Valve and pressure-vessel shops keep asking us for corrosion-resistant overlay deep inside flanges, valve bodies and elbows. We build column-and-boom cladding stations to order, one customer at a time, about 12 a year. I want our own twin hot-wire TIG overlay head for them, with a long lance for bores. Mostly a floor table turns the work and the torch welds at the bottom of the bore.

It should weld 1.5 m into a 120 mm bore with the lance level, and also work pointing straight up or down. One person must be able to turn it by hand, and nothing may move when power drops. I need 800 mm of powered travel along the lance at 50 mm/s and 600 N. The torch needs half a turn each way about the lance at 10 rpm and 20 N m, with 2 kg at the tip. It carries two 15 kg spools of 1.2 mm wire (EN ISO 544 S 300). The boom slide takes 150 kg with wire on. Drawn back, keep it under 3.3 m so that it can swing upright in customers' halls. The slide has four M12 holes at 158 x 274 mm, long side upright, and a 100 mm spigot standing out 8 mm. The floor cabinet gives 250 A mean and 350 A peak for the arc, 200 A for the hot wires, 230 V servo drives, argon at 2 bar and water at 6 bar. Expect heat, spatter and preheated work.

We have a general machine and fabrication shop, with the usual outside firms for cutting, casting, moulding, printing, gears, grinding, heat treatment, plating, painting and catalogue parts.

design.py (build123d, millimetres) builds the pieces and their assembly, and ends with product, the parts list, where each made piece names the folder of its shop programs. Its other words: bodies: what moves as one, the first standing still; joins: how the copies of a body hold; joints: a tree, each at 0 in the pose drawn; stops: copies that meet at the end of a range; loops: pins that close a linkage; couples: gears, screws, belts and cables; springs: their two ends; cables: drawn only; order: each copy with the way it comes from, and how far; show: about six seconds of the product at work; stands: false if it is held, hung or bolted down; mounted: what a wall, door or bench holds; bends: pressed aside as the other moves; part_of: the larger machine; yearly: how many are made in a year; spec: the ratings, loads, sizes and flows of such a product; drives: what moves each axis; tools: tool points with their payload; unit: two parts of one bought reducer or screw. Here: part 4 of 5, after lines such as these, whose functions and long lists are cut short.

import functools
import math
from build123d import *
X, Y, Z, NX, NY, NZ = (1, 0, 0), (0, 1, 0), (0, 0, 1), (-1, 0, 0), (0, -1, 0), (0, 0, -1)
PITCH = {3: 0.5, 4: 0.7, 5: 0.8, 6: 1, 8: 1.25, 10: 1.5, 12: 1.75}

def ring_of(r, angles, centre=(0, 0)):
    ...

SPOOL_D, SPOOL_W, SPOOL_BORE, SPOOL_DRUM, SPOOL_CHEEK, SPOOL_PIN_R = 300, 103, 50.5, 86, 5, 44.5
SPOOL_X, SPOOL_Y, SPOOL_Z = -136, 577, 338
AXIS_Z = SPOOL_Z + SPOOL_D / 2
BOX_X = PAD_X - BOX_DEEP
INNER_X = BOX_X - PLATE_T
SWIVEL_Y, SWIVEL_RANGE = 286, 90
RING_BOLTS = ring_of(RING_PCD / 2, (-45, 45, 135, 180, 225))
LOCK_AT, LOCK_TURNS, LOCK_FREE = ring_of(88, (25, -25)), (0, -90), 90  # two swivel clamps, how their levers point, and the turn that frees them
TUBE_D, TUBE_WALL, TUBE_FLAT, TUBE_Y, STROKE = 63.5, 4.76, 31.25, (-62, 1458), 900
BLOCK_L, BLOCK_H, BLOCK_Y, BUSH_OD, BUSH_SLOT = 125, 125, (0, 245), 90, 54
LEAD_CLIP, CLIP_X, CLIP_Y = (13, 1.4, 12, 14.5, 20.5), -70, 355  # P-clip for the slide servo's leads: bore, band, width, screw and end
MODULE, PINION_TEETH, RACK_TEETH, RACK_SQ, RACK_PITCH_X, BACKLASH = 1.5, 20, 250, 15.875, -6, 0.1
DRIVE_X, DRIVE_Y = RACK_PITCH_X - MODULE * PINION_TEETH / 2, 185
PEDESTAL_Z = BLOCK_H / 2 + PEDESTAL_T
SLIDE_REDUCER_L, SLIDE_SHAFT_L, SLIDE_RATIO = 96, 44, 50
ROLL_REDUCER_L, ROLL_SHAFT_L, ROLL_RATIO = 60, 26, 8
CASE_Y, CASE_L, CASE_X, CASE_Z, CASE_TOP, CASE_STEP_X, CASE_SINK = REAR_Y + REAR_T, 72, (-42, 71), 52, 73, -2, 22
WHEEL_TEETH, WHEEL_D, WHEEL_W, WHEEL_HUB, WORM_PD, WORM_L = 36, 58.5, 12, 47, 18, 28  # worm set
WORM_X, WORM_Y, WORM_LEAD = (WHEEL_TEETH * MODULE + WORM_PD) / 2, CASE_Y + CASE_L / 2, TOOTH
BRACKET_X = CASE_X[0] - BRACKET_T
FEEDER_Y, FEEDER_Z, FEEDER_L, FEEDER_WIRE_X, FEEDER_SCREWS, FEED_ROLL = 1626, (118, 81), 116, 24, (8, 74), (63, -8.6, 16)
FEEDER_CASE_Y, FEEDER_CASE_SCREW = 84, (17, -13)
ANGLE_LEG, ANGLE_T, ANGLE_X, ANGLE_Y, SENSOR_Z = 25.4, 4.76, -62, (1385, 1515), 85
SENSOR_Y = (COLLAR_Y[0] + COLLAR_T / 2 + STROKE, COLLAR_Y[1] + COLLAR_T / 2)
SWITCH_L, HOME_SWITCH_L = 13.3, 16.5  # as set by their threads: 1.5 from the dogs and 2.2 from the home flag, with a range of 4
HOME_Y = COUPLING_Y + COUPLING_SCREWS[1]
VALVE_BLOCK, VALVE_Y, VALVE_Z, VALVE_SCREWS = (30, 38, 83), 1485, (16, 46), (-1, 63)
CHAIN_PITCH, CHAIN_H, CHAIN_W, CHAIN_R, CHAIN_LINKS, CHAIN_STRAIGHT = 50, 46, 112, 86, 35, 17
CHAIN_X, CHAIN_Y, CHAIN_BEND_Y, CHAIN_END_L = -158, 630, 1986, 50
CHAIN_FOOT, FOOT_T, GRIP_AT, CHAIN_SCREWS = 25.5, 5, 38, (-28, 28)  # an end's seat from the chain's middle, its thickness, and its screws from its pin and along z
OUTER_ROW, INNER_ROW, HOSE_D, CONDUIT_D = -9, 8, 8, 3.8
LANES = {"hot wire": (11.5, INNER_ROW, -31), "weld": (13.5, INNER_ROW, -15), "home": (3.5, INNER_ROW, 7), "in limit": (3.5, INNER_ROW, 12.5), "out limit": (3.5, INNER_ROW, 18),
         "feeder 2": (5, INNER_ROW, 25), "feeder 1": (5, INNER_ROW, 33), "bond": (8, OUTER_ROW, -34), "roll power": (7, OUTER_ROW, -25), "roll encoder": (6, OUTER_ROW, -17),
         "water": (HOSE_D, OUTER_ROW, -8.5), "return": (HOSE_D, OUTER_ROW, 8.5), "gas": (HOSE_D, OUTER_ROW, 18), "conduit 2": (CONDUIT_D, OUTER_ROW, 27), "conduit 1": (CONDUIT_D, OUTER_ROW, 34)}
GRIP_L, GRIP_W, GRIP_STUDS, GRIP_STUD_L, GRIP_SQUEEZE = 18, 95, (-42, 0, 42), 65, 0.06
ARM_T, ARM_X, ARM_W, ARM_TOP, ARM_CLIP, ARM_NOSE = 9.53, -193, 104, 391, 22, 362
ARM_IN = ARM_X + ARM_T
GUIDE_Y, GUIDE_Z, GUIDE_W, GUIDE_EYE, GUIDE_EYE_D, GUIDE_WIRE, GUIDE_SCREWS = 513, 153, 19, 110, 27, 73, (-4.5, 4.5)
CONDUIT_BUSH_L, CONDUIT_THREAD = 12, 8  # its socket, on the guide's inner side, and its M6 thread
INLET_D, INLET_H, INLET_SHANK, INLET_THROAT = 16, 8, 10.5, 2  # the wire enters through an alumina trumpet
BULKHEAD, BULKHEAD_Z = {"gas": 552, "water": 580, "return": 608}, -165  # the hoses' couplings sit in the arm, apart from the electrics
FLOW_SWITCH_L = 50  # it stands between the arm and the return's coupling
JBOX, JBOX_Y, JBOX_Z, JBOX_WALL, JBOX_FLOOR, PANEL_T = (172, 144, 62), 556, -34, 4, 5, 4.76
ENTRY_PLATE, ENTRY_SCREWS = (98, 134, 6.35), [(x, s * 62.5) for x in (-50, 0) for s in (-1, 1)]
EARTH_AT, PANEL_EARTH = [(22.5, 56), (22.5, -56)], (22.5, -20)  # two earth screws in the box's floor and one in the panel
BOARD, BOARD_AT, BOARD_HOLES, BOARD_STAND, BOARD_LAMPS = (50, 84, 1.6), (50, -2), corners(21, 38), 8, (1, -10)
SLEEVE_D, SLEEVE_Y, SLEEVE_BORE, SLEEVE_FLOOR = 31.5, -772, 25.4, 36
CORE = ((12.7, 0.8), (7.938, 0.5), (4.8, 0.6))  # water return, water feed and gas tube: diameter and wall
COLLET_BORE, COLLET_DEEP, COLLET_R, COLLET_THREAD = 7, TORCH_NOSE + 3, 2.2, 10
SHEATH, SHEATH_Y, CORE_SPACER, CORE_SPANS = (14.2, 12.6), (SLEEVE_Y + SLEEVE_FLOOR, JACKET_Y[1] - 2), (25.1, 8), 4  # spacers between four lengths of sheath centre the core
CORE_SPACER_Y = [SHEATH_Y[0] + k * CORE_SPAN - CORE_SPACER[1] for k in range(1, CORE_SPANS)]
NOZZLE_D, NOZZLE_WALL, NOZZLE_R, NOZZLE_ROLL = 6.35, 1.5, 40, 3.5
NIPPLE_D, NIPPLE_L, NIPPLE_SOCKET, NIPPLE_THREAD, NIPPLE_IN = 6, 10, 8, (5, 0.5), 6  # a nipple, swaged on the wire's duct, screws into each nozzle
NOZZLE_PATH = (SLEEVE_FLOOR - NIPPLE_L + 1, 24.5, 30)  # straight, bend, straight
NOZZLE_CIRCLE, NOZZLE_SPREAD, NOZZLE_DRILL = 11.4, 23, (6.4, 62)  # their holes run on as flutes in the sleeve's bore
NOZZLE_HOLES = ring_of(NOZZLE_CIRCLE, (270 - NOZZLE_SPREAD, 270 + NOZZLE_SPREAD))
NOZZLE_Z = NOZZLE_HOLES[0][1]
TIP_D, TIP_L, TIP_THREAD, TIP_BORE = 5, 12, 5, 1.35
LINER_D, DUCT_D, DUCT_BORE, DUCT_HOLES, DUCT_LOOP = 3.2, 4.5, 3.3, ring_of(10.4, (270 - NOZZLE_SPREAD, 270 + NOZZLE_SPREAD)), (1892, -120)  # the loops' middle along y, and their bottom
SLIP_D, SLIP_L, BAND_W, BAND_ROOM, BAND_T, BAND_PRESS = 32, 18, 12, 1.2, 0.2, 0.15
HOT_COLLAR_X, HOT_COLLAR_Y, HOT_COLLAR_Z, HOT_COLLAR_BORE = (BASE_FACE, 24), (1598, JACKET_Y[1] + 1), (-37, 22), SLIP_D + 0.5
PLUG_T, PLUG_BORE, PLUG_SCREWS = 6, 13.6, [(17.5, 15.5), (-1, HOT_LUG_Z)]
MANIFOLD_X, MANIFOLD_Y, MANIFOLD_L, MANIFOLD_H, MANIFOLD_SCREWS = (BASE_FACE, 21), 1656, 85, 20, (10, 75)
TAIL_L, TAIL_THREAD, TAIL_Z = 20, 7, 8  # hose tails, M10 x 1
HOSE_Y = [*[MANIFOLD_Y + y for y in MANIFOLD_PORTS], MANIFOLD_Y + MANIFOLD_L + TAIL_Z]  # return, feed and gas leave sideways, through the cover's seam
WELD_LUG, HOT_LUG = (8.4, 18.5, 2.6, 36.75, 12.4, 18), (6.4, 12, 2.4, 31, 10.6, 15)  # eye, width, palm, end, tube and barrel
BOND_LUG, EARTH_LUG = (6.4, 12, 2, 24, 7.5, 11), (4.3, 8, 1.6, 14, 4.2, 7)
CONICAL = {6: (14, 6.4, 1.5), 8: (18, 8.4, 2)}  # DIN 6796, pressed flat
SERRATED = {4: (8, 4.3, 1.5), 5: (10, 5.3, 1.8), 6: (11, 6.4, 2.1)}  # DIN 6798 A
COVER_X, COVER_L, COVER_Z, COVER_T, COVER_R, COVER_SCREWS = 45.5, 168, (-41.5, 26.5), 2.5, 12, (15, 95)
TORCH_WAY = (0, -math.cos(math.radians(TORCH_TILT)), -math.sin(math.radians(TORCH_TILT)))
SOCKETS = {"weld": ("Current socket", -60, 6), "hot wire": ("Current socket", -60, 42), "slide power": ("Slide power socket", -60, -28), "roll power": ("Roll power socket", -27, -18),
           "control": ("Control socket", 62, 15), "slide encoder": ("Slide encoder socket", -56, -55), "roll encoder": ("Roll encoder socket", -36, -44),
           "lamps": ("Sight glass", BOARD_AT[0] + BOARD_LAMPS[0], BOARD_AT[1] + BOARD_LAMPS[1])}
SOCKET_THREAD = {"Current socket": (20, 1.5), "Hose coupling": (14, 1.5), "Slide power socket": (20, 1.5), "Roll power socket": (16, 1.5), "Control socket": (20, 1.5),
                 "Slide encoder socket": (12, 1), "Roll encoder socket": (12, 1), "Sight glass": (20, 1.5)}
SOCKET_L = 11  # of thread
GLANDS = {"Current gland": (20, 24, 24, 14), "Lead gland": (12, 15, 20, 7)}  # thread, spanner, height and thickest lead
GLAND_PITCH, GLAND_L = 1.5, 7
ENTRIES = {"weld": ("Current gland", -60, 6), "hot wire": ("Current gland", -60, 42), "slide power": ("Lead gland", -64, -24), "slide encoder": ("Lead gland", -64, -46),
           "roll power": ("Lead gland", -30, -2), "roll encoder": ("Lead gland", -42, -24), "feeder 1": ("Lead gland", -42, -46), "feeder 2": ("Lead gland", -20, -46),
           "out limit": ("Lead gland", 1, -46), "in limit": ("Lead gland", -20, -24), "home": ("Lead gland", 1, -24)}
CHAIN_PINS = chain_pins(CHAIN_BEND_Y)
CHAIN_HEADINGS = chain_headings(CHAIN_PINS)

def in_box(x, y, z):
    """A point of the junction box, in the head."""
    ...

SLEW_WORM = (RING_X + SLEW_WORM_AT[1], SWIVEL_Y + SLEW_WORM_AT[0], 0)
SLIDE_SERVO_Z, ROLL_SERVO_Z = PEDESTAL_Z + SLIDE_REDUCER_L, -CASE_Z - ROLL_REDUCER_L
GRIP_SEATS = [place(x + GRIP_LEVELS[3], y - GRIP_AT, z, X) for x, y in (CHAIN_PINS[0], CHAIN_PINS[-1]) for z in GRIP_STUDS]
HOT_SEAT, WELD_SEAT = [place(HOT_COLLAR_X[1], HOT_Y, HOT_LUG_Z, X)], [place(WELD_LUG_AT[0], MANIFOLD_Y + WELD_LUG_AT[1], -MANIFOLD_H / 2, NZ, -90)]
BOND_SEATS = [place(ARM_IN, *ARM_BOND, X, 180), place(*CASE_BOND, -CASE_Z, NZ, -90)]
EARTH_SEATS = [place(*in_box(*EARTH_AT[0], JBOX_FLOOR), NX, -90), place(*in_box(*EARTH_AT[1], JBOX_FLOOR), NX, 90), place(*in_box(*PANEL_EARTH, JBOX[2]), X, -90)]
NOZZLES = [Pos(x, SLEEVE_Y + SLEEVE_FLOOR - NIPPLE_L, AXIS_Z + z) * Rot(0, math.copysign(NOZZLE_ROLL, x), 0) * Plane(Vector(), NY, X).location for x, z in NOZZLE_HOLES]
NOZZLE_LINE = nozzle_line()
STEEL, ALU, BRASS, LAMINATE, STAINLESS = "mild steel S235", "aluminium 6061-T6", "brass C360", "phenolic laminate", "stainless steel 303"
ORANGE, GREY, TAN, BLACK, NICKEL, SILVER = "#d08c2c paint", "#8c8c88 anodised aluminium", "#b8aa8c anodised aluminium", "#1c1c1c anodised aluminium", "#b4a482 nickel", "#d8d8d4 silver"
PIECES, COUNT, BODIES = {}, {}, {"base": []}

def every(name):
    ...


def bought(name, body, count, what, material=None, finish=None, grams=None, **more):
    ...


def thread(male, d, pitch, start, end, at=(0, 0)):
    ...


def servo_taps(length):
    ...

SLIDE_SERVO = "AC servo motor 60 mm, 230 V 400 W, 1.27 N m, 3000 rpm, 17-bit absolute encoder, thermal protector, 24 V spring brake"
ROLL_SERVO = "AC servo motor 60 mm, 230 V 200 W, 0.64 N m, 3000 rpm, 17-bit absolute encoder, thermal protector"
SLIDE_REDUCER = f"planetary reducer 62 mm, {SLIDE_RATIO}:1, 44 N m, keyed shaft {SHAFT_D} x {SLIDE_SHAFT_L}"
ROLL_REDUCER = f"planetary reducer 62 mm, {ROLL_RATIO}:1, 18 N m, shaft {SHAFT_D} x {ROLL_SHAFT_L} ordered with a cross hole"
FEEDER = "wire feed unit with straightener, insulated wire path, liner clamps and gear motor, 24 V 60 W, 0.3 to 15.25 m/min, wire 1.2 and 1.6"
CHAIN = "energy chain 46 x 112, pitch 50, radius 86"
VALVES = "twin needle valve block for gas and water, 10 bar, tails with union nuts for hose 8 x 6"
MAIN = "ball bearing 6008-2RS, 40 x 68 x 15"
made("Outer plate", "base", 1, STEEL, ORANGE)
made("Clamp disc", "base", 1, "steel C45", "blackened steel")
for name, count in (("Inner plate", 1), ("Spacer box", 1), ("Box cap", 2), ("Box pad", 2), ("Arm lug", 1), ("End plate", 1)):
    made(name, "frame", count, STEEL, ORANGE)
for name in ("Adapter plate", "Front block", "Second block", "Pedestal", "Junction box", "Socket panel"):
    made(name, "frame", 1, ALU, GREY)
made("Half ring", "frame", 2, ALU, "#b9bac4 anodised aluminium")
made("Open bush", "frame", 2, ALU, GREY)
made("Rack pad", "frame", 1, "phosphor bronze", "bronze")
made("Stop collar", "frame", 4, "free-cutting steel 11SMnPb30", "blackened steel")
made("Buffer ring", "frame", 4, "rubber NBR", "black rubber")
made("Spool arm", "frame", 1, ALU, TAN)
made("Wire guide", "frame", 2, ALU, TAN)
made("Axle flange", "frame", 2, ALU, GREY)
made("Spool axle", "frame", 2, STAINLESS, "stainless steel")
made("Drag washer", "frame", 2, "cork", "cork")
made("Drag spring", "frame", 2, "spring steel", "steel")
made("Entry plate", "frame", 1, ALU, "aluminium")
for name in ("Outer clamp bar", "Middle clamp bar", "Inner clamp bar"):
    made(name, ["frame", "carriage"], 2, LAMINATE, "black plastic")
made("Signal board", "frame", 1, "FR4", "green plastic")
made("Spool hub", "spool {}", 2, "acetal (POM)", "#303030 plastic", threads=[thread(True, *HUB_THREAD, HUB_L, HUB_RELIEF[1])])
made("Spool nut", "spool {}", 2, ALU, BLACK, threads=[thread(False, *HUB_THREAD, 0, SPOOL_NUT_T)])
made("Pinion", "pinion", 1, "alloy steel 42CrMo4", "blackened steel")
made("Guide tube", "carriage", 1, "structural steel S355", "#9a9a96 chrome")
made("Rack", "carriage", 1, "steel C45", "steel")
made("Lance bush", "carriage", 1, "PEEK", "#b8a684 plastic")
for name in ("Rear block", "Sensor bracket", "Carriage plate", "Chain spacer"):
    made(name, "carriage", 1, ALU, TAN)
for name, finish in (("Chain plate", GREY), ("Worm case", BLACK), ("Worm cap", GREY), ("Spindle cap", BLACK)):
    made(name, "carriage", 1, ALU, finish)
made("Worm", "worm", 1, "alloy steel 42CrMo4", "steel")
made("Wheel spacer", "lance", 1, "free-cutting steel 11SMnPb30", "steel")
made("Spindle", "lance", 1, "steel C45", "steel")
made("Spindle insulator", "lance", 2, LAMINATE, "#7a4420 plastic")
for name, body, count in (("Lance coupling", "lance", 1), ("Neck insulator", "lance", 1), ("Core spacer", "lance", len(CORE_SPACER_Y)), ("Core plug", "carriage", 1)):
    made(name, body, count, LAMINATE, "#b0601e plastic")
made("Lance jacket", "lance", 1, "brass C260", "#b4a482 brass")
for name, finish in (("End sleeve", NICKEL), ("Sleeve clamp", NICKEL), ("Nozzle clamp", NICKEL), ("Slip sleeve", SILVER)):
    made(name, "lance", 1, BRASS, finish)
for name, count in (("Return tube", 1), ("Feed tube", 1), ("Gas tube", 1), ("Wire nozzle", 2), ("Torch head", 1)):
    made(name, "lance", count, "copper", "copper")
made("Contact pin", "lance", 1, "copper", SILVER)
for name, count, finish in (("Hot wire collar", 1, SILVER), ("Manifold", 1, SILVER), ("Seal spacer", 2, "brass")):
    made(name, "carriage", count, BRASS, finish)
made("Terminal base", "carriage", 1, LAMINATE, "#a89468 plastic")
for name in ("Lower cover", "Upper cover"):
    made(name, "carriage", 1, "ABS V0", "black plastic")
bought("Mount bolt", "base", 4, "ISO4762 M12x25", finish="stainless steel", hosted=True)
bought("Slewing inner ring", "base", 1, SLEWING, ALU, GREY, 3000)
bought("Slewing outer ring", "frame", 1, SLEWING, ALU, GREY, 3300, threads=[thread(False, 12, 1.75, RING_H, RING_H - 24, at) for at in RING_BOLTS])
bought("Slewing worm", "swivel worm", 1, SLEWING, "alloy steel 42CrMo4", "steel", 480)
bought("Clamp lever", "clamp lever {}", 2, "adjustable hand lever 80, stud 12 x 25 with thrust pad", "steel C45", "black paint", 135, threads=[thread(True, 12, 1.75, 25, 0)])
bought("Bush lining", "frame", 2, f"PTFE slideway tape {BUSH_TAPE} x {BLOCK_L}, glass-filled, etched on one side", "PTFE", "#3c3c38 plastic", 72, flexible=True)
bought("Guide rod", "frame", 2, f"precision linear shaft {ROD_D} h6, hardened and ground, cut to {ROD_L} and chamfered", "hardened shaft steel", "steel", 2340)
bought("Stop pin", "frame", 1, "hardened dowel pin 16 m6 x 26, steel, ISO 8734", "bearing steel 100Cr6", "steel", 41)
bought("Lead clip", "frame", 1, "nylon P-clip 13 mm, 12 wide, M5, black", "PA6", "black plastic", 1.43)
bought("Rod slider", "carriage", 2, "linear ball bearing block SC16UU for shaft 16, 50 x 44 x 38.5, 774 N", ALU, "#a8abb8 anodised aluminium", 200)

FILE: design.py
for side, body, servo, reducer, length, out, grams in (("Slide", "frame", SLIDE_SERVO, SLIDE_REDUCER, SLIDE_REDUCER_L, "pinion", (1150, 950)), ("Roll", "carriage", ROLL_SERVO, ROLL_REDUCER, ROLL_REDUCER_L, "worm", (650, 600))):
    bought(f"{side} servo", body, 1, servo, ALU, "#e2e2de paint", grams[0])
    bought(f"{side} servo rotor", f"{side.lower()} rotor", 1, servo, "steel C45", "steel", 300)
    bought(f"{side} reducer", body, 1, reducer, "steel C45", "#262626 paint", grams[1], threads=servo_taps(length))
    bought(f"{side} reducer sun", f"{side.lower()} rotor", 1, reducer, "steel C45", "steel", 100)
    bought(f"{side} reducer shaft", out, 1, reducer, "steel C45", "steel", 200)
bought("Pinion key", "pinion", 1, "parallel key DIN6885 A 5 x 5 x 20, steel C45", "steel C45", "steel", 3.71)
bought("Worm wheel", "lance", 1, f"throated worm wheel DIN 3975, module {MODULE}, {WHEEL_TEETH} teeth, for a single-start worm of {WORM_PD}, CuSn12, bored and keyed to order", "phosphor bronze", "bronze", 190)
bought("Wheel key", "lance", 1, "parallel key DIN6885 A 4 x 4 x 20, steel C45", "steel C45", "steel", 2.4)
for name, size in (("Lower bearing", "BEARING 6804"), ("Upper bearing", "BEARING 6001")):
    bought(f"{name} outer", "carriage", 1, size)
    bought(f"{name} inner", "worm", 1, size)
bought("Spindle bearing outer", "carriage", 2, MAIN, "bearing steel 100Cr6", "steel", 130)
bought("Spindle bearing inner", "lance", 2, MAIN, "bearing steel 100Cr6", "steel", 60)
bought("Spindle nut", "lance", 1, "slotted round nut DIN 70852, 40 x 1.5, 56 x 8", "steel C45", "steel", 70, threads=[thread(False, 40, 1.5, 0, 8)])
bought("Worm shim", "carriage", 1, "shim ring 20 x 28 x 0.5, steel, DIN 988", "steel DC01", "steel", 1.18)
bought("Spindle shim", "carriage", 1, "shim ring 55 x 68 x 0.5, steel, DIN 988", "steel DC01", "steel", 4.9)
bought("Lip seal", "carriage", 1, "radial lip seal DIN 3760 38 x 52 x 7", "rubber NBR", "black rubber", 12)
bought("Grease plug", "carriage", 2, "sealing plug 10 x 1 with round head", "stainless steel 303", "stainless steel", 14, threads=[thread(True, 10, 1, 0, -8)])
bought("Valve block", "carriage", 1, VALVES, ALU, "#2c2c2c anodised aluminium", 240,
       threads=[{"male": False, "d": 10, "pitch": 1, "from": [VALVE_BLOCK[0], 0, z], "to": [VALVE_BLOCK[0] - 12, 0, z]} for z in VALVE_Z])
bought("Valve needle", "carriage", 2, VALVES, STAINLESS, "stainless steel", 25, threads=[thread(True, 10, 1, 2, -10)])
bought("Limit switch", "carriage", 2, "inductive proximity switch 8 x 1, PNP, 24 V, 4 mm", BRASS, "black plastic", 15, threads=[thread(True, 8, 1, 0, -SWITCH_L)])
bought("Home switch", "carriage", 1, "inductive proximity switch 8 x 1, long, PNP, 24 V, 4 mm", BRASS, "black plastic", 15, threads=[thread(True, 8, 1, 0, -HOME_SWITCH_L)])
bought("Wire feeder", "carriage", 2, FEEDER, ALU, "#1c1c1c paint", 850,
       threads=[{"male": False, "d": 4, "pitch": 0.7, **{end: [FEEDER_CASE_SCREW[0], FEEDER_CASE_Y + y, FEEDER_CASE_SCREW[1]] for end, y in (("from", 0), ("to", 12))}}])
bought("Feeder case screw", "carriage", 2, FEEDER, STAINLESS, "stainless steel", 2, threads=[thread(True, 4, 0.7, 0, -10)])
bought("Feed roll", "feed roll {}", 2, FEEDER, "steel C45", "steel", 35)
bought("Chain fixed end", "frame", 1, CHAIN, "PA6-GF30", "black plastic", 45)
LINK_BODIES = [f"link {k}" for k in range(CHAIN_LINKS)]
bought("Chain link", LINK_BODIES, CHAIN_LINKS, CHAIN, "PA6-GF30", "black plastic", 60)
bought("Chain moving end", "carriage", 1, CHAIN, "PA6-GF30", "black plastic", 45)
bought("Chain end bracket", "carriage", 1, CHAIN, "steel DC01", "#8c8470 zinc steel", 9)
bought("Conduit bush", "frame", 2, "insulating bush with a socket for the conduit, thread 6 x 8", "PA6", "black plastic", 1, threads=[thread(True, 6, 1, 0, -CONDUIT_THREAD)])
bought("Wire inlet", "frame", 2, "flanged ceramic wire eyelet, polished alumina, trumpet 16, throat 2, shank 5", "alumina", "#d8d4cc plastic", 6)
bought("Spool", "spool {}", 2, "wire spool EN ISO 544 S 300, empty", "PS", "black plastic", 800)
bought("Thrust washer", "frame", 2, "large washer ISO7093 M10, 30 x 10.5 x 2.5", STEEL, "zinc steel", 12)
bought("Core sheath", "lance", CORE_SPANS, "PTFE heat-shrink tube, wall 0.8 when shrunk on 12.7", "PTFE", "white plastic", 44)
bought("Heat bush", "lance", 1, "alumina tube 15 x 12.8, 99.7 %, ground, 30 long", "alumina", "#e8e4dc plastic", 5.4)
bought("Core ring", "carriage", 1, "ORING 12.5x1.5", "rubber EPDM")
bought("Gas ring", "carriage", 2, "ORING 4.5x1.5", "rubber EPDM")
for name, d, amps, grams in (("Weld band", CORE[0][0], 350, 0.9), ("Hot wire band", SLIP_D, 600, 2.2)):
    bought(name, "carriage", 1, f"louvred contact band for a turning and sliding pin of {d}, {BAND_W} wide, silver-plated copper beryllium, {amps} A", "phosphor bronze", SILVER, grams, flexible=True)
bought("Contact tip", "lance", 2, "contact tip for wire 1.2, CuCrZr, thread 4 x 0.7", "copper", "copper", 2, threads=[thread(True, 4, 0.7, 0, -TIP_THREAD)])
bought("Duct nipple", "lance", 2, f"brass conduit nipple, thread 5 x 0.5, sold swaged on aramid-braided PTFE wire conduit {DUCT_D} x {DUCT_BORE}, holds 500 N", BRASS, "brass", 1.7,
       threads=[thread(True, *NIPPLE_THREAD, 0, -NIPPLE_IN)])
bought("Collet body", "lance", 1, "TIG collet body 3.2, front-loading", "copper", "copper", 11, threads=[thread(True, COLLET_THREAD, 1, 0.5, -5.5), thread(True, 12, 1, 1, 10)])
bought("Collet", "lance", 1, "TIG collet 3.2", "copper", "copper", 2, flexible=True)
bought("Tungsten", "lance", 1, "tungsten electrode 3.2, lanthanated", "tungsten", "dark grey steel")
bought("Cup gasket", "lance", 1, "TIG cup gasket 19 x 12 x 1.2", "silicone", "#d8a8cc plastic", 0.4)
bought("Gas cup", "lance", 1, "TIG gas cup, alumina, 9 bore", "alumina", "#d8a8cc plastic", 14, threads=[thread(False, 12, 1, 1, 10)])
bought("Water tail", "carriage", 2, "straight tail with union nut for hose 8 x 6, taper thread 10 x 1", BRASS, "brass", 20, threads=[thread(True, 10, 1, 0, -TAIL_THREAD)])
bought("Gas elbow", "carriage", 1, "swivel elbow tail with union nut for hose 8 x 6, taper thread 10 x 1", BRASS, "brass", 30, threads=[thread(True, 10, 1, 0, -TAIL_THREAD)])
bought("Weld lug", "carriage", 1, "bare ring terminal 50 mm2, M8", "copper", "tin", 16.5)
bought("Hot wire lug", "carriage", 1, "bare ring terminal 35 mm2, M6", "copper", "tin", 11.1)
bought("Bond lug", ["frame", "carriage"], 2, "bare ring terminal 16 mm2, M6", "copper", "tin", 4.9)
bought("Earth lug", "frame", 3, "bare ring terminal 2.5 mm2, M4", "copper", "tin", 1.2)
for name, m, grams in (("Weld lug washer", 8, 3.1), ("Hot wire washer", 6, 1.4)):
    bought(name, "carriage", 1, "conical lock washer DIN 6796, {1} x {0} x {2}".format(*CONICAL[m]), "stainless spring steel 301", "stainless steel", grams)
for name, body, count, m, grams in (("Earth washer", "frame", 3, 4, 0.15), ("Panel washer", "frame", 4, 4, 0.15), ("Box washer", "frame", 2, 5, 0.3), ("Bond washer", "frame", 1, 6, 0.4),
                                    ("Bond lug washer", ["frame", "carriage"], 2, 6, 0.4)):
    bought(name, body, count, "serrated lock washer DIN 6798 A, {1} x {0}".format(*SERRATED[m]), "spring steel", "zinc steel", grams)
for name, what, material, finish, grams in (("Current gland", "brass cable gland, thread M20 x 1.5 x 7, for cable 10 to 14, IP68", BRASS, "nickel", 47), ("Lead gland", "nylon cable gland, thread M12 x 1.5 x 7, for cable 3.5 to 7, IP68", "PA6", "black plastic", 3.9)):
    bought(name, "frame", sum(kind == name for kind, _, _ in ENTRIES.values()), what, material, finish, grams, threads=[thread(True, GLANDS[name][0], GLAND_PITCH, 0, -GLAND_L)])
bought("Board standoff", "frame", 4, "brass pillar 3 x 8, male-female", BRASS, "brass", 2, threads=[thread(True, 3, 0.5, 0, -4.5), thread(False, 3, 0.5, BOARD_STAND, BOARD_STAND - 6)])
# No plug of the servos, the encoders or the 24 V control fits a socket other than its own.
for name, what, material, finish, grams in (("Current socket", "welding current panel socket 35-70, 400 A, insulated", "PA6-GF30", "black plastic", 70), ("Hose coupling", "bulkhead quick coupling for hose 8 x 6, 10 bar", BRASS, "brass", 40),
                                            ("Slide power socket", "M23 panel socket, keyed, 8 poles, 630 V 20 A", BRASS, "nickel", 60), ("Roll power socket", "M17 panel socket, keyed, 4 poles, 630 V 14 A", BRASS, "nickel", 35),
                                            ("Control socket", "bayonet panel socket, shell 12, keyed, 10 poles, 24 V 7.5 A", BRASS, "black plastic", 30),
                                            ("Slide encoder socket", "M12 panel socket, keyed, 8 pins, shielded", BRASS, "nickel", 15), ("Roll encoder socket", "M12 panel socket, keyed, 12 pins, shielded", BRASS, "nickel", 15),
                                            ("Sight glass", "screw-in sight glass 20 x 1.5", "PC", "clear", 6)):
    bought(name, "frame", sum(kind == name for kind, _, _ in SOCKETS.values()) or len(BULKHEAD) - 1, what, material, finish, grams, threads=[thread(True, *SOCKET_THREAD[name], 0, -SOCKET_L)])
bought("Gas coupling", "frame", 1, "bulkhead union for gas, outside thread G 1/4, for hose 8 x 6, 10 bar", BRASS, "brass", 40, threads=[thread(True, *SOCKET_THREAD["Hose coupling"], 0, -SOCKET_L)])
bought("Flow switch", "frame", 1, "piston flow switch for water, 10 bar, contact closed above 1 l/min, 24 V, M8 plug with 3 pins, ends 14 x 1.5", BRASS, "nickel", 180,
       threads=[thread(True, *SOCKET_THREAD["Hose coupling"], 0, -SOCKET_L), thread(False, *SOCKET_THREAD["Hose coupling"], FLOW_SWITCH_L, FLOW_SWITCH_L - 15)])
bought("Socket nut", "frame", 2, "gland lock nut 20 x 1.5, 24 across flats", BRASS, "nickel", 8, threads=[thread(False, *SOCKET_THREAD["Current socket"], 0, 5)])
for name, size, finish in (("Clamp stud", f"ROD M5x{GRIP_STUD_L}", "stainless steel"), ("Clamp washer", "ISO7089 M5", "stainless steel"), ("Clamp nut", "ISO7040 M5", "stainless steel")):
    bought(name, [body for body in ("frame", "carriage") for _ in GRIP_STUDS], len(GRIP_SEATS), size, finish=finish)
bought("Bond lug screw", ["frame", "carriage"], 2, "ISO4762 M6x12", finish="stainless steel")
# Every screw without a lock nut or lock washer goes in with thread locker, but for those that carry current; plugs and hose tails with sealant.
for body, fasteners in {
    "base": [("Disc screw", 8, "ISO10642 M8x55")],
    "frame": [("Ring bolt", len(RING_BOLTS), "ISO4762 M12x30"), ("Pad screw", 6, "ISO4762 M10x20"), ("Adapter dowel", 2, "ISO2338 8x20"), ("Adapter screw", 5, "ISO4762 M8x30"),
              ("Block dowel", 4, "ISO2338 8x20"), ("Block screw", 8, "ISO4762 M10x25"), ("Half ring screw", 6, "ISO10642 M3x10"), ("Rod screw", 4, "ISO4026 M8x8"), ("Dog screw", 2, "ISO4762 M6x30"),
              ("Collar screw", 2, "ISO4026 M6x8"), ("Pedestal screw", 4, "ISO4762 M5x16"), ("Slide reducer screw", 4, "ISO4762 M5x25"), ("Slide servo screw", 4, "ISO4762 M5x16"),
              ("Fixed end screw", 2, "ISO10642 M5x12"), ("Arm screw", 4, "ISO4762 M8x25"), ("Guide screw", 4, "ISO4762 M4x16"), ("Flange screw", 8, "ISO4762 M6x20"), ("Spring washer", 2, "ISO7089 M10"),
              ("Drag nut", 2, "ISO7040 M10"), ("Box screw", 2, "ISO4762 M5x16"), ("Entry screw", 4, "ISO4762 M4x12"), ("Board screw", 4, "ISO4762 M3x6"), ("Panel screw", 4, "ISO4762 M4x12"),
              ("Locating screw", 2, "ISO4026 M6x20"), ("Clip screw", 1, "ISO4762 M5x10"), ("Earth screw", 3, "ISO4762 M4x8"), ("Rack pad screw", 2, "ISO4762 M5x25"), ("Bond screw", 1, "ISO4762 M6x12")],
    "pinion": [("Pinion screw", 1, "ISO4026 M5x5")],
    "worm": [("Worm pin", 1, "ISO2338 4x20")],
    "spool {}": [("Drive screw", 2, "ISO4762 M4x10")],
    "carriage": [("Rack screw", 10, "ISO10642 M4x20"), ("Bush screw", 1, "ISO4026 M4x8"), ("Tube clamp screw", 2, "ISO4762 M6x40"), ("Slider screw", 8, "ISO4762 M4x40"), ("Sensor bracket screw", 2, "ISO4762 M4x12"),
                 ("Case screw", 4, "ISO4762 M5x60"), ("Worm cap screw", 4, "ISO10642 M3x10"), ("Roll reducer screw", 4, "ISO4762 M5x16"), ("Roll servo screw", 4, "ISO4762 M5x16"),
                 ("Spindle cap screw", 4, "ISO4762 M4x12"), ("Valve screw", 2, "ISO4762 M5x30"), ("Carriage plate screw", 4, "ISO4762 M6x25"), ("Stay screw", 2, "ISO4762 M5x55"),
                 ("Feeder screw", 4, "ISO4762 M5x20"), ("Spacer screw", 2, "ISO10642 M6x45"), ("Moving end screw", 2, "ISO10642 M5x12"), ("Cross hole plug", 2, "ISO4026 M5x5"),
                 ("Base screw", 3, "ISO4762 M5x20"), ("Terminal screw", 4, "ISO4762 M5x16"), ("Plug screw", 2, "ISO4762 M4x14"),
                 ("Hot wire screw", 1, "ISO4762 M6x16"), ("Weld lug screw", 1, "ISO4762 M8x16"), ("Cover screw", 4, "ISO4762 M4x12")],
    "lance": [("Coupling screw", 2, "ISO4762 M5x20"), ("Coupling nut", 2, "ISO7040 M5"), ("Home flag", 1, "ISO4762 M5x10"), ("Sleeve clamp screw", 1, "ISO4762 M4x14"), ("Nozzle screw", 2, "ISO10642 M3x16")],
}.items():
    for name, count, size in fasteners:
        plain = size.startswith(("ISO4026", "ISO2338")) or name in ("Dog screw", "Home flag")  # hard, or sensed by an inductive switch
        bought(name, body, count, size, finish="blackened steel" if plain else "stainless steel")


def at(x, y, z):
    return [x, y, z + AXIS_Z]


def copies_of(names):
    """Copies, groups, or all the copies of a piece."""
    return [copy for name in names for copy in (every(name) if name in COUNT else [name])]


def put(*names, way=None, travel=60, **more):
    return {"put": copies_of(names), **({"from": list(way), "travel": travel} if way else {}), **more}


def group(name, *steps, way, travel, **more):
    return [{"group": name, "steps": list(steps)}, put("@" + name, way=way, travel=travel, **more)]


def pairs(a, b, how):
    first, second = copies_of([a]), copies_of([b])
    return [[p, q, how] for p, q in zip(first, second * (len(first) // len(second)) if len(second) == 1 else second)]


LINKS = every("Chain link")
JOINS = [
    # fillet welds, MAG
    *[join for name in ("Inner plate", "Box cap", "Box pad", "Arm lug") for join in pairs(name, "Spacer box", "weld")],
    *pairs("Stop pin", "Inner plate", "press"), *pairs("Adapter dowel", "End plate", "press"), *pairs("Block dowel", "Adapter plate", "press"),
    *pairs("Buffer ring", "Stop collar", "glue"),
    ["Rear block-1", "Guide tube-1", "clamp"],
    ["Pinion key-1", "Slide reducer shaft-1", "press"], ["Worm pin-1", "Roll reducer shaft-1", "press"], ["Wheel key-1", "Spindle-1", "press"],
    ["Lower bearing inner-1", "Worm-1", "press"], ["Upper bearing inner-1", "Worm-1", "press"], *pairs("Spindle bearing inner", "Spindle", "press"), ["Lip seal-1", "Spindle cap-1", "press"],
    # the outer rings have a transition fit, and each is stopped on its outer side
    ["Lower bearing outer-1", "Worm case-1", "press"], ["Upper bearing outer-1", "Worm case-1", "press"], *pairs("Spindle bearing outer", "Worm case", "press"),
    ["Lance coupling-1", "Spindle-1", "clamp"], ["Lance coupling-1", "Lance jacket-1", "clamp"], *pairs("Wire nozzle", "Nozzle clamp", "clamp"), ["Collet-1", "Tungsten-1", "clamp"],
    # the sleeve is turned in its clamp so that the torch looks down at home; with that clamp slack and the ducts loose at the feeders, sleeve and core draw out to the front
    ["Sleeve clamp-1", "Lance jacket-1", "clamp"], ["Sleeve clamp-1", "End sleeve-1", "clamp"],
    # epoxy for 180 C; at the heat bush it is filled with alumina, 1 W/mK
    *pairs("Spindle insulator", "Spindle", "glue"), ["Neck insulator-1", "End sleeve-1", "glue"], ["Heat bush-1", "End sleeve-1", "glue"], ["Heat bush-1", "Return tube-1", "glue"],
    *pairs("Core spacer", "Return tube", "glue"), *pairs("Bush lining", "Open bush", "glue"), *pairs("Wire inlet", "Wire guide", "glue"),
    # brazed by torch on the bench, each seam in the open: gas and feed tube at 730 C, then the return tube with a silver alloy that runs at 650 C
    *[["Torch head-1", f"{name} tube-1", "solder"] for name in ("Gas", "Feed", "Return")],
    # tin-silver solder, 221 C, which leaves the plating sound
    ["Contact pin-1", "Return tube-1", "solder"], ["Slip sleeve-1", "Lance jacket-1", "solder"],
    *pairs("Core sheath", "Return tube", "press"),  # slipped on loose, and shrunk with hot air
    *pairs("Spool axle", "Axle flange", "press"), *pairs("Drag washer", "Axle flange", "glue"),
]


def chain_hinge(k):
    bent = CHAIN_HEADINGS[k] - CHAIN_HEADINGS[max(k - 1, 0)]
    return {"name": f"chain {k}", "type": "hinge", "on": LINK_BODIES[k - 1] if k else "frame", "moves": LINK_BODIES[k], "at": at(*CHAIN_PINS[k], 0), "axis": Z, "range": [round(-34 - bent, 2), round(1.5 - bent, 2)], "limp": True}


def hinge(name, on, moves, spot, axis, **more):
    return {"name": name, "type": "hinge", "on": on, "moves": moves, "at": at(*spot), "axis": axis, **more}


def clamps(turn):
    return {f"swivel clamp {k}": turn for k in (1, 2)}


ROLL_RANGE = 185

# The two needle valves are set by hand and stay as set; they are no joints here
JOINTS = [
    # The worm holds the head at any angle, extension and load of wire: 350 N m at worst, wound with 13 N m. The two levers then take up its backlash with 100 N m.
    hinge("swivel", "base", "frame", (INNER_X, SWIVEL_Y, 0), X, range=[-SWIVEL_RANGE, SWIVEL_RANGE], after=clamps(LOCK_FREE), holds_by=["Slewing outer ring-1", "Slewing inner ring-1"]),
    hinge("swivel worm", "frame", "swivel worm", SLEW_WORM, Z),
    *[{"name": f"swivel clamp {k}", "type": "screw", "on": "frame", "moves": f"clamp lever {k}", "at": at(BOX_X, SWIVEL_Y + y, z), "axis": X, "pitch": PITCH[12], "range": [0, LOCK_FREE]}
      for k, (y, z) in enumerate(LOCK_AT, 1)],  # the quarter turn that frees each; it turns further
    {"name": "extension", "type": "slide", "on": "frame", "moves": "carriage", "at": at(0, DRIVE_Y, 0), "axis": NY, "range": [0, STROKE]},
    hinge("pinion", "frame", "pinion", (DRIVE_X, DRIVE_Y, PEDESTAL_Z), Z),
    hinge("slide rotor", "frame", "slide rotor", (DRIVE_X, DRIVE_Y, SLIDE_SERVO_Z), Z),
    hinge("roll", "carriage", "lance", (0, WORM_Y, 0), Y, range=[-ROLL_RANGE, ROLL_RANGE]),
    hinge("worm", "carriage", "worm", (WORM_X, WORM_Y, 0), Z),
    hinge("roll rotor", "carriage", "roll rotor", (WORM_X, WORM_Y, ROLL_SERVO_Z), Z),
    *[hinge(f"feed {k}", "carriage", f"feed roll {k}", (CASE_X[0] + 5, FEEDER_Y + FEED_ROLL[0], z + FEED_ROLL[1]), X) for k, z in enumerate(FEEDER_Z, 1)],
    *[hinge(f"spool {k}", "frame", f"spool {k}", (SPOOL_X, SPOOL_Y, s * SPOOL_Z), X, holds_by=[f"Drag washer-{k}", f"Spool hub-{k}"]) for k, s in ((1, 1), (2, -1))],
    *[chain_hinge(k) for k in range(CHAIN_LINKS)],
]


def cable(d, finish, *points):
    """Points are (body, place) or (body, place, direction); without one, a cable heads from its last point to its next."""
    through = []
    for k, (body, spot, *way) in enumerate(points):
        way = Vector(way[0]) if way else Vector(points[min(k + 1, len(points) - 1)][1]) - Vector(points[max(k - 1, 0)][1])
        through.append([body, [round(v, 2) for v in at(*spot)], [round(v, 3) for v in way.normalized()]])
    return {"d": d, "finish": finish, "through": through}


def in_chain(name):
    """One lane of the chain, from the clamp in its fixed end to the clamp in its moving end."""
    _, across, z = LANES[name]
    points = [("frame", (CHAIN_X + across, CHAIN_Y - GRIP_AT - GRIP_L / 2, z), Y)]
    for k in range(CHAIN_STRAIGHT - 1, CHAIN_LINKS):
        way = (Vector(CHAIN_PINS[k + 1]) - Vector(CHAIN_PINS[k])).normalized()
        middle = Vector(CHAIN_PINS[k]) + way * CHAIN_PITCH / 2
        points.append((LINK_BODIES[k], (middle.X + across * way.Y, middle.Y - across * way.X, z), tuple(way)))
    return points + [("carriage", (CHAIN_PINS[-1][0] - across, CHAIN_PINS[-1][1] - GRIP_AT - GRIP_L / 2, z), NY)]


def via(body, name):
    """The free way of a lead between the chain and one of its ends."""
    return [(body, spot) for spot in ROUTES[body].get(name, ())]


def through_chain(name, start, end):
    return cable(LANES[name][0], "black rubber", *start, *via("frame", name), *in_chain(name), *via("carriage", name), *end)


def from_box(name):
    """From its socket, or from its plug on the board, out through its gland."""
    kind, x, y = ENTRIES[name]
    if name in BOARD_PLUGS:
        plug_x, plug_y = (a + b for a, b in zip(BOARD_AT, BOARD_PLUGS[name]))
        start = [("frame", in_box(plug_x, plug_y, JBOX_FLOOR + BOARD_STAND + BOARD[2]), NX),
                 ("frame", in_box((plug_x + x) / 2, (plug_y + y) / 2, BOARD_ARCHES[name]))]
    else:
        start = [("frame", in_box(*SOCKETS[name][1:], JBOX[2] + PANEL_T - 14), X)]
    return start + [("frame", in_box(x, y, JBOX_FLOOR + z), X) for z in (ENTRY_PLATE[2], -GLANDS[kind][2])]


def lead(name, *end):
    return through_chain(name, from_box(name), end)


def hose(name, *end):
    """From its coupling in the arm."""
    return through_chain(name, [("frame", (ARM_X + 14, BULKHEAD[name], BULKHEAD_Z), X)], end)


def at_lug(body, seat, sizes, leaving=False):
    """The mouth of a lug's barrel, and the way into it or out of it."""
    mouth, inside = ((seat * Pos(sizes[3] - back, 0, sizes[4] / 2)).position for back in (0, 1))
    return (body, (mouth.X, mouth.Y, mouth.Z - AXIS_Z), tuple(mouth - inside if leaving else inside - mouth))


def at_tail(k):
    """In through the cover's seam to a tail of the manifold."""
    return [("carriage", (x, HOSE_Y[k], 0), NX) for x in (COVER_X, TAIL_L + MANIFOLD_X[1] * (k < 2))]


def on_nozzle(k, share):
    """A point of a wire nozzle's centre line, and its direction."""
    spot, ahead = ((NOZZLES[k] * Pos(NOZZLE_LINE @ share + (NOZZLE_LINE % share) * step)).position for step in (0, 1))
    return ("lance", (spot.X, spot.Y, spot.Z - AXIS_Z), tuple(ahead - spot))


def earth_lead(*start):
    return cable(2.2, "#a8c020 plastic", *start)


def socket_earth(name, past):
    """From a servo socket's earth pin to the box's first earth screw."""
    _, x, y = SOCKETS[name]
    return earth_lead(("frame", in_box(x + 5, y + 3, JBOX[2] + PANEL_T - 14), X), ("frame", in_box(*past)), at_lug("frame", EARTH_SEATS[0], EARTH_LUG))


def servo_lead(name, d, x):
    return cable(d, "orange rubber" if "power" in name else "green rubber", *from_box(name), *via("frame", name), *[("frame", (CLIP_X + x / 2 - 3, CLIP_Y + y, CLIP_Z), NY) for y in (12, -8)],
                 ("frame", (-42 + x, 280, 110)), ("frame", (DRIVE_X + x - 10, DRIVE_Y + 68, SLIDE_SERVO_Z + 28), Z), ("frame", (DRIVE_X + x - 10, DRIVE_Y + 42, SLIDE_SERVO_Z + 54), NY))


def wire_run(k, s):
    """Bare wire from the spool to its inlet, PTFE conduit from there to the feeder, and one braided PTFE duct with a bare steel liner in it from the feeder's clamp to the nozzle's nipple.
    After the straightener no bend is under R 100 until the nozzle's, which aims the wire. Only the ducts cross the roll: between the core plug and the last spacer,
    580 apart, they wind half a turn round the core, at 3 degrees to it, and draw 1 through the plug."""
    name, guide_x, wire_x, z, (duct_x, duct_z) = f"conduit {k + 1}", ARM_IN + GUIDE_WIRE, CASE_X[0] + FEEDER_WIRE_X, FEEDER_Z[k], DUCT_HOLES[k]
    inlet, outlet, beside, mouth = FEEDER_Y - 6, FEEDER_Y + FEEDER_L, (112, 62 - 8 * k), HOT_COLLAR_Y[1] + PLUG_T
    (middle, bottom), loop_x, turn = DUCT_LOOP, 6 * k - 32, math.dist(beside, (wire_x, z)) / 2
    radius, rise = (z - bottom) / 2, Vector(duct_x - loop_x, 0, duct_z - bottom)
    steepest = 2 * math.atan2(rise.length, middle - mouth)
    straight, bent, tip = (length / NOZZLE_LINE.length for length in (NOZZLE_PATH[0], NOZZLE_PATH[0] + NOZZLE_R * math.radians(NOZZLE_PATH[1]), NOZZLE_LINE.length - TIP_THREAD))
    in_nipple = [("lance", (NOZZLE_HOLES[k][0], SLEEVE_Y + SLEEVE_FLOOR - deep, NOZZLE_Z), NY) for deep in (0, NIPPLE_SOCKET)]
    return [cable(1.2, "steel", ("frame", (-58, SPOOL_Y - SPOOL_DRUM / 2 - 0.6, s * (SPOOL_Z + 4))), ("frame", (guide_x, GUIDE_Y, s * (GUIDE_Z + GUIDE_W / 2 + INLET_H / 2)))),
            through_chain(name, [("frame", (guide_x, GUIDE_Y, s * (GUIDE_Z - GUIDE_W / 2 - out)), (0, 0, -s)) for out in (2, CONDUIT_BUSH_L)],
                          [("carriage", (beside[0], inlet, beside[1]), NY), ("carriage", ((beside[0] + wire_x) / 2, inlet - turn, (beside[1] + z) / 2), (wire_x - beside[0], 0, z - beside[1])), ("carriage", (wire_x, inlet, z), Y)]),
            cable(1.2, "steel", ("carriage", (wire_x, inlet, z)), ("carriage", (wire_x, outlet, z))),
            cable(DUCT_D, "black plastic", ("carriage", (wire_x, outlet - 12, z), Y), ("carriage", (wire_x, outlet + 20, z), Y),
                  *[("carriage", (loop_x, middle + radius * out, z - radius * (1 - up)), (0, up, -out)) for up, out in ring_of(1, range(0, 181, 30))],
                  ("carriage", ((loop_x + duct_x) / 2, (middle + mouth) / 2, (bottom + duct_z) / 2), tuple(rise.normalized() * math.sin(steepest) + Vector(NY) * math.cos(steepest))),
                  *[("carriage", (duct_x, y, duct_z), NY) for y in (mouth, mouth - PLUG_T)],
                  *[("lance", (duct_x, y, duct_z), NY) for y in (CORE_SPACER_Y[-1] + CORE_SPACER[1], SLEEVE_Y + NOZZLE_DRILL[1])], *in_nipple),
            cable(LINER_D, "steel", in_nipple[1], *[on_nozzle(k, share) for share in (straight, bent, tip)])]


CLIP_Z = BLOCK_H / 2 + LEAD_CLIP[1] + LEAD_CLIP[0] / 2
BOARD_PLUGS = {"control": (14, 10), "feeder 1": (-15, -28), "feeder 2": (-15, -15), "out limit": (-15, -2), "in limit": (-15, 12), "home": (-15, 26)}
BOARD_ARCHES = {"feeder 1": 54, "feeder 2": 46, "out limit": 34, "in limit": 32, "home": 38}  # how high each lead arches from its plug to its gland
VALVE_TAILS = [[(CASE_X[1] + x, VALVE_Y + VALVE_BLOCK[1] / 2 + 12, z) for x in (22, 9)] for z in VALVE_Z]
# Where the leads pass between the chain's ends and their own; none is bent tighter than three diameters, and the thick ones lie in a loop
ROUTES = {
    "frame": {
        "weld": [(-102, 434, -30), (-127, 371, 48), (-178, 446, 86)], "hot wire": [(-104, 443, -73), (-116, 401, -6), (-153, 457, 32)], "bond": [(-176, 552, -91), (-171, 550, -53)],
        "water": [(-138, 564, -134), (-159, 537, -55)], "return": [(-110, 540, -67), (-128, 530, -5)], "gas": [(-116, 504, -44), (-147, 514, 20)],
        "roll power": [(-115, 476, -7), (-99, 454, -66), (-128, 508, -85)], "roll encoder": [(-131, 489, -30), (-140, 495, -79), (-185, 527, -69)],
        "conduit 1": [(-119, 513, 95), (-141, 524, 61), (-160, 549, 41)], "conduit 2": [(-109, 482, -33), (-134, 509, 22)], "feeder 1": [(-139, 534, 12)], "feeder 2": [(-156, 548, 16)],
        "out limit": [(-157, 563, 16)], "in limit": [(-140, 526, -24), (-121, 546, -8)], "home": [(-157, 564, -1)], "slide power": [(-97, 407, 63)],
        "slide encoder": [(-142, 475, 15), (-86, 449, 70), (-56, 413, 72)]},
    "carriage": {
        "hot wire": [(8, 1753, -31)], "bond": [(15, 1737, -53)], "water": [(28, 1742, 73), (74, 1708, 84), (94, 1699, 31)], "return": [(61, 1744, -10), (53, 1660, -14), (77, 1571, 0)],
        "gas": [(40, 1755, 33), (32, 1635, 33)], "roll power": [(37, 1758, -50), (18, 1687, -95)], "roll encoder": [(3, 1730, -78)], "conduit 1": [(99, 1674, 58)], "conduit 2": [(38, 1746, 40)],
        "feeder 1": [(15, 1778, 70), (18, 1822, 105), (-19, 1844, 111)], "feeder 2": [(20, 1779, 58), (29, 1819, 103), (-13, 1849, 104)],
        "out limit": [(-2, 1761, 30), (-15, 1644, 33), (-6, 1439, 78)], "in limit": [(6, 1757, 31), (6, 1655, 31), (-2, 1572, 45)], "home": [(-56, 1728, -17)],
        "return valve": [(79, 1591, 11), (84, 1661, -2)], "gas valve": [(71, 1603, 13), (86, 1715, 4)]},
}

# Rails, all from the floor cabinet, which holds their breakers and fuses; the leads end at the sockets of the junction box.
#   arc, DC 10 to 20 V, 250 A mean and 350 A peak, struck by lifting: welding source - current socket - 50 mm2 - manifold - contact band - contact pin - return tube - torch head; it returns through the work.
#   hot wire, AC 2 to 15 V, 200 A: hot-wire source - current socket - 35 mm2 - collar - contact band - slip sleeve - jacket - end sleeve - nozzles - contact tips; it returns through the work.
#   Lance and wire are bare at these voltages, and insulated from the head; a split cover hides their terminals. The head works in a fenced cell.
#   slide servo, 230 V 2.8 A (8.4 peak) and its brake, 24 V 0.3 A: its drive - M23 socket - 4 x 1 + 2 x 0.5 mm2. Encoder, 5 V: M12 socket, 8 pins.
#   roll servo, 230 V 1.6 A (4.8 peak): its drive - M17 socket - 4 x 0.75 mm2 through the chain. Encoder, 5 V: M12 socket, 12 pins.
#   earth: the station's 16 mm2 strap goes under the bond screw on the arm, and 16 mm2 runs on through the chain to the worm case. Arm, box, entry plate and panel meet on bare faces,
#     arm, box and panel under serrated washers. The panel and both servo sockets have a lead to the box's earth screws, and each servo a core to its frame.
#   feeders, 24 V 2.9 A each (5 peak): two DC drives - bayonet control socket - signal board - 2 x 0.75 mm2 each.
#   two limit switches and the home switch, 24 V 0.1 A, fused on the signal board: bayonet control socket - PLC inputs.
#   flow switch in the water's return, 24 V: its own M8 plug - the line that enables both sources. It opens below 1 l/min, and so does the line when the plug is off.
#   The cabinet's two-channel stop takes the torque off both drives and the feeders, drops the brake and disables both sources.
CABLES = [
    lead("weld", at_lug("carriage", *WELD_SEAT, WELD_LUG)), lead("hot wire", at_lug("carriage", *HOT_SEAT, HOT_LUG)),
    through_chain("bond", [at_lug("frame", BOND_SEATS[0], BOND_LUG, leaving=True)], [at_lug("carriage", BOND_SEATS[1], BOND_LUG)]),
    # The water is throttled on its way back, the gas on its way in.
    hose("water", *at_tail(1)), *[hose(name, ("carriage", tails[0], NY)) for name, tails in zip(("return", "gas"), VALVE_TAILS)],
    *[cable(HOSE_D, "black rubber", ("carriage", tails[1], Y), *via("carriage", name), *at_tail(k)) for name, k, tails in zip(("return valve", "gas valve"), (0, 2), VALVE_TAILS)],
    *[lead(name, ("carriage", (WORM_X + x, WORM_Y + 42, ROLL_SERVO_Z - 54), NY)) for name, x in (("roll power", -10), ("roll encoder", 3))],
    *[lead(f"feeder {k}", ("carriage", (CASE_X[0] - 2, FEEDER_Y + FEEDER_L + 72, z), NY)) for k, z in enumerate(FEEDER_Z, 1)],
    *[lead(name, ("carriage", (ANGLE_X + ANGLE_T + 24, y, SENSOR_Z), NX)) for name, y in zip(("out limit", "in limit"), SENSOR_Y)],
    lead("home", ("carriage", (BRACKET_X - 18, HOME_Y, 0), X)),
    cable(6, "black rubber", ("frame", in_box(*SOCKETS["control"][1:], JBOX[2] + PANEL_T - 14), X), ("frame", in_box(BOARD_AT[0] + BOARD_PLUGS["control"][0], BOARD_AT[1] + BOARD_PLUGS["control"][1], JBOX_FLOOR + BOARD_STAND + BOARD[2]), X)),
    servo_lead("slide power", 7, 0), servo_lead("slide encoder", 6, 13), socket_earth("slide power", (10, 0, 24)), socket_earth("roll power", (6, 6, 26)),
    earth_lead(at_lug("frame", EARTH_SEATS[2], EARTH_LUG, leaving=True), ("frame", in_box(PANEL_EARTH[0], PANEL_EARTH[1] + 32, JBOX[2] / 2)), at_lug("frame", EARTH_SEATS[1], EARTH_LUG)), *wire_run(0, 1), *wire_run(1, -1),
]


def spool_steps(k):
    one = lambda name: f"{name}-{k}"
    return [*group(f"axle {k}", put(one("Axle flange")), put(one("Spool axle"), way=NX, travel=130), put(one("Drag washer"), way=X, travel=120), way=X, travel=40),
            put(*every("Flange screw")[4 * k - 4:4 * k], way=NX),
            *group(f"hub {k}", put(one("Spool hub")), put(one("Drive screw"), way=X), way=X, travel=120),
            *[put(one(name), way=X, travel=100) for name in ("Thrust washer", "Drag spring", "Spring washer", "Drag nut")], put(one("Spool"), way=X, travel=130), put(one("Spool nut"), way=X)]


ORDER = [
    put("Outer plate"), put("Mount bolt", way=X), put("Slewing inner ring", "Slewing outer ring", "Slewing worm", way=X), put("Clamp disc", way=X), put("Disc screw", way=X, travel=70),
    *group("weldment", put("Spacer box"), put("Box cap-1", way=Z), put("Box cap-2", way=NZ), put("Box pad", way=X), put("Arm lug", way=Y), put("Inner plate", way=NX), put("Stop pin", way=NX), way=X, travel=40),
    put("Ring bolt", way=X, travel=110), put("Clamp lever", path=[[22, 0, 0], [0, 120, 0]]),
    put("Spool arm", way=Y, travel=100), put("Arm screw", way=X),
    put("End plate", way=X), put("Pad screw", way=X), put("Adapter dowel", way=X),
    *group("guide", put("Adapter plate"), put("Block dowel", way=X),
           *group("front block", put("Front block"), *group("bush 1", put("Open bush-1"), put("Bush lining-1", way=NY, travel=130), way=NY, travel=130), way=X, travel=30),
           *group("second block", put("Second block"), *group("bush 2", put("Open bush-2"), put("Bush lining-2", way=Y, travel=130), way=Y, travel=130), way=X, travel=30), put("Block screw", way=NX), way=X, travel=30),
    put("Adapter screw", way=X), put("Locating screw", way=NZ), put("Lead clip", way=Z), put("Clip screw", way=Z), put("Half ring-1", way=NY), put("Half ring-2", way=Y), put(*every("Half ring screw")[:3], way=NY), put(*every("Half ring screw")[3:], way=Y),
    put("Guide rod", way=Y, travel=380), put(*every("Rod screw")[:2], way=Z), put(*every("Rod screw")[2:], way=NZ),
    put(*every("Stop collar")[:2], way=Y, travel=1000), put(*every("Buffer ring")[:2], way=Y, travel=1000), put("Dog screw-1", way=Z), put("Collar screw-1", way=NZ),
    *group("tube", put("Guide tube"), put("Rack", way=Z), put("Rack screw", way=Z), put("Lance bush", way=NY, travel=70), put("Bush screw", way=NX), way=Y, travel=1560),
    put("Rack pad", way=X), put("Rack pad screw", way=Y),
    *group("rear block", put("Rear block"), put("Rod slider", way=NX), put("Slider screw", way=NX), put("Sensor bracket", way=Z), put("Sensor bracket screw", way=Z), put("Limit switch", way=X), way=Y, travel=120),
    put("Tube clamp screw", way=NZ, travel=100), put(*every("Buffer ring")[2:], way=Y), put(*every("Stop collar")[2:], way=Y), put("Dog screw-2", way=Z), put("Collar screw-2", way=NZ),
    put("Pedestal", way=Z), put("Pedestal screw", way=Z),
    *group("slide drive", put("Slide reducer", "Slide reducer sun", "Slide reducer shaft"), put("Pinion key", way=X), put("Pinion", way=NZ), put("Pinion screw", way=NX), way=Z, travel=60),
    *[put(*every("Slide reducer screw")[k::2], path=[[0, 0, 29], [0, y, 0]]) for k, y in enumerate((-40, 40))], put("Slide servo", "Slide servo rotor", way=Z), put("Slide servo screw", way=Z, travel=100),
    put("Spindle shim", way=Y),
    *group("worm drive", put("Worm case"),
           *group("spindle", put("Spindle"), put("Spindle insulator-1", way=NY), put("Spindle insulator-2", way=Y), put("Spindle bearing outer-1", "Spindle bearing inner-1", way=Y, travel=130),
                  put("Wheel key", way=X), put("Worm wheel", way=Y, travel=120), put("Wheel spacer", way=Y, travel=120), way=NY, travel=130),
           put("Spindle bearing outer-2", "Spindle bearing inner-2", way=Y, travel=70), put("Spindle nut", way=Y),
           *group("spindle cap", put("Spindle cap"), put("Lip seal", way=Y), way=Y, travel=60), put("Spindle cap screw", way=Y),
           *group("worm", put("Roll reducer", "Roll reducer sun", "Roll reducer shaft"),
                  *group("worm shaft", put("Worm"), put("Lower bearing outer", "Lower bearing inner", way=NZ), way=Z, travel=30), put("Worm pin", way=X), way=NZ, travel=120, lead=round(WORM_LEAD, 4), at=at(WORM_X, WORM_Y, 0)),
           put("Roll reducer screw-1", "Roll reducer screw-2", path=[[0, 0, -18], [-60, 0, 0]]), put("Roll reducer screw-3", "Roll reducer screw-4", path=[[0, 0, -18], [60, 0, 0]]),
           put("Upper bearing outer", "Upper bearing inner", way=Z), put("Worm shim", way=Z), put("Worm cap", way=Z), put("Worm cap screw", way=Z),
           put("Grease plug", way=NY), put("Cross hole plug", way=X), way=Y, travel=60),
    put("Case screw", way=Y, travel=100), put("Roll servo", "Roll servo rotor", way=NZ), put("Roll servo screw", way=NZ, travel=100), put("Valve block", "Valve needle", way=X), put("Valve screw", way=X),
    *group("jacket", put("Lance jacket"), put("Slip sleeve", way=Y), put("Lance coupling", way=NY, travel=2300), way=Y, travel=2320),
    put("Coupling nut", way=Z), put("Coupling screw", way=NZ), put("Home flag", way=NX), put("Sleeve clamp", way=NY),
    # The core is brazed and pressure-tested on the bench, and the sleeve bonded on in a jig. Each nozzle is screwed onto its duct's nipple and follows the duct into the sleeve.
    # The ducts are laid in the spacers' notches before the core goes in.
    *group("torch", put("Torch head"), put("Gas tube", way=Y), put("Feed tube", way=Y, travel=2600), put("Return tube", way=Y, travel=2600), put("Contact pin", way=Y, travel=120),
           *group("sleeve", put("End sleeve"), put("Heat bush", way=NY), put("Neck insulator", way=NY),
                  *[step for k in (1, 2) for step in group(f"nozzle {k}", put(f"Wire nozzle-{k}"), put(f"Duct nipple-{k}", way=Y, travel=20), way=NY, travel=60)], put("Nozzle clamp", way=NZ), put("Nozzle screw", way=NZ),
                  *[put(f"Contact tip-{k}", way=[round(v, 4) for v in on_nozzle(k - 1, 1)[2]], travel=20) for k in (1, 2)], way=Y, travel=2600),
           *[put(copy, way=Y, travel=2550) for pair in zip(every("Core sheath"), every("Core spacer")) for copy in pair], put(every("Core sheath")[-1], way=Y, travel=750), way=NY, travel=2550),
    put("Sleeve clamp screw", way=NX), put("Collet", way=TORCH_WAY), put("Collet body", way=TORCH_WAY), put("Tungsten", way=TORCH_WAY), put("Cup gasket", way=TORCH_WAY), put("Gas cup", way=TORCH_WAY),
    *group("carriage plate", put("Carriage plate"), *[put(f"Wire feeder-{k}", f"Feed roll-{k}", f"Feeder case screw-{k}", way=X) for k in (1, 2)], put("Feeder screw", way=X), way=Y, travel=380),
    put("Carriage plate screw", way=NX), put("Stay screw", way=NY, travel=70), put("Home switch", way=NX),
    # Each band is rolled up and springs open in its groove, and the large O-ring is folded into its own, simplified. The base centres itself on the core before its screws are tightened.
    *group("feed-through", put("Terminal base"),
           *group("collar", put("Hot wire collar"), put("Hot wire band", in_place="opened"), put("Core plug", way=Y), put("Plug screw", way=Y), way=X, travel=30),
           *group("manifold", put("Manifold"), put("Core ring", in_place="opened"), put("Weld band", in_place="opened"),
                  *[put(f"{name}-{k}", way=Y) for k in (1, 2) for name in ("Gas ring", "Seal spacer")], put("Gas elbow", way=Y), put("Water tail", way=X), way=X, travel=30),
           put("Terminal screw", way=NX), way=Y, travel=230),
    put("Base screw", way=X, travel=90), *group("chain plate", put("Chain spacer"), put("Chain plate", way=X), way=X, travel=30), put("Spacer screw", way=NX),
    put("Chain fixed end", way=X, travel=30), put("Fixed end screw", way=X, travel=30), put("Chain moving end", "Chain end bracket", way=X), put("Moving end screw", way=X), put("Clamp stud", way=X, travel=20),
    # The leads are laid in row by row between the bars.
    put("Outer clamp bar-1", "Inner clamp bar-2", way=X, travel=52), put("Middle clamp bar", way=X, travel=41), put("Inner clamp bar-1", "Outer clamp bar-2", way=X, travel=25),
    put("Clamp washer", way=X, travel=20), put("Clamp nut", way=X, travel=20), *[put(link, in_place="opened") for link in LINKS],  # each link snaps onto the last
    *[put(name, way=X) for name in ("Hot wire lug", "Hot wire washer", "Hot wire screw")], *[put(name, way=NZ) for name in ("Weld lug", "Weld lug washer", "Weld lug screw")],
    *[put(f"{name}-{k}", way=way, travel=30) for k, way in ((1, X), (2, NZ)) for name in ("Bond lug", "Bond lug washer", "Bond lug screw")],
    put("Upper cover", path=[[0, 0, 19], [30, 0, 0], [0, 0, 70]]), put("Lower cover", way=NZ), put("Cover screw", way=X, travel=80),
    put("Wire guide", way=X), put("Guide screw", way=NX), put("Conduit bush-1", "Wire inlet-2", way=NZ, travel=25), put("Conduit bush-2", "Wire inlet-1", way=Z, travel=25), *spool_steps(1), *spool_steps(2),
    put("Junction box", way=NX), put("Box washer", way=NX, travel=80), put("Box screw", way=NX, travel=80),
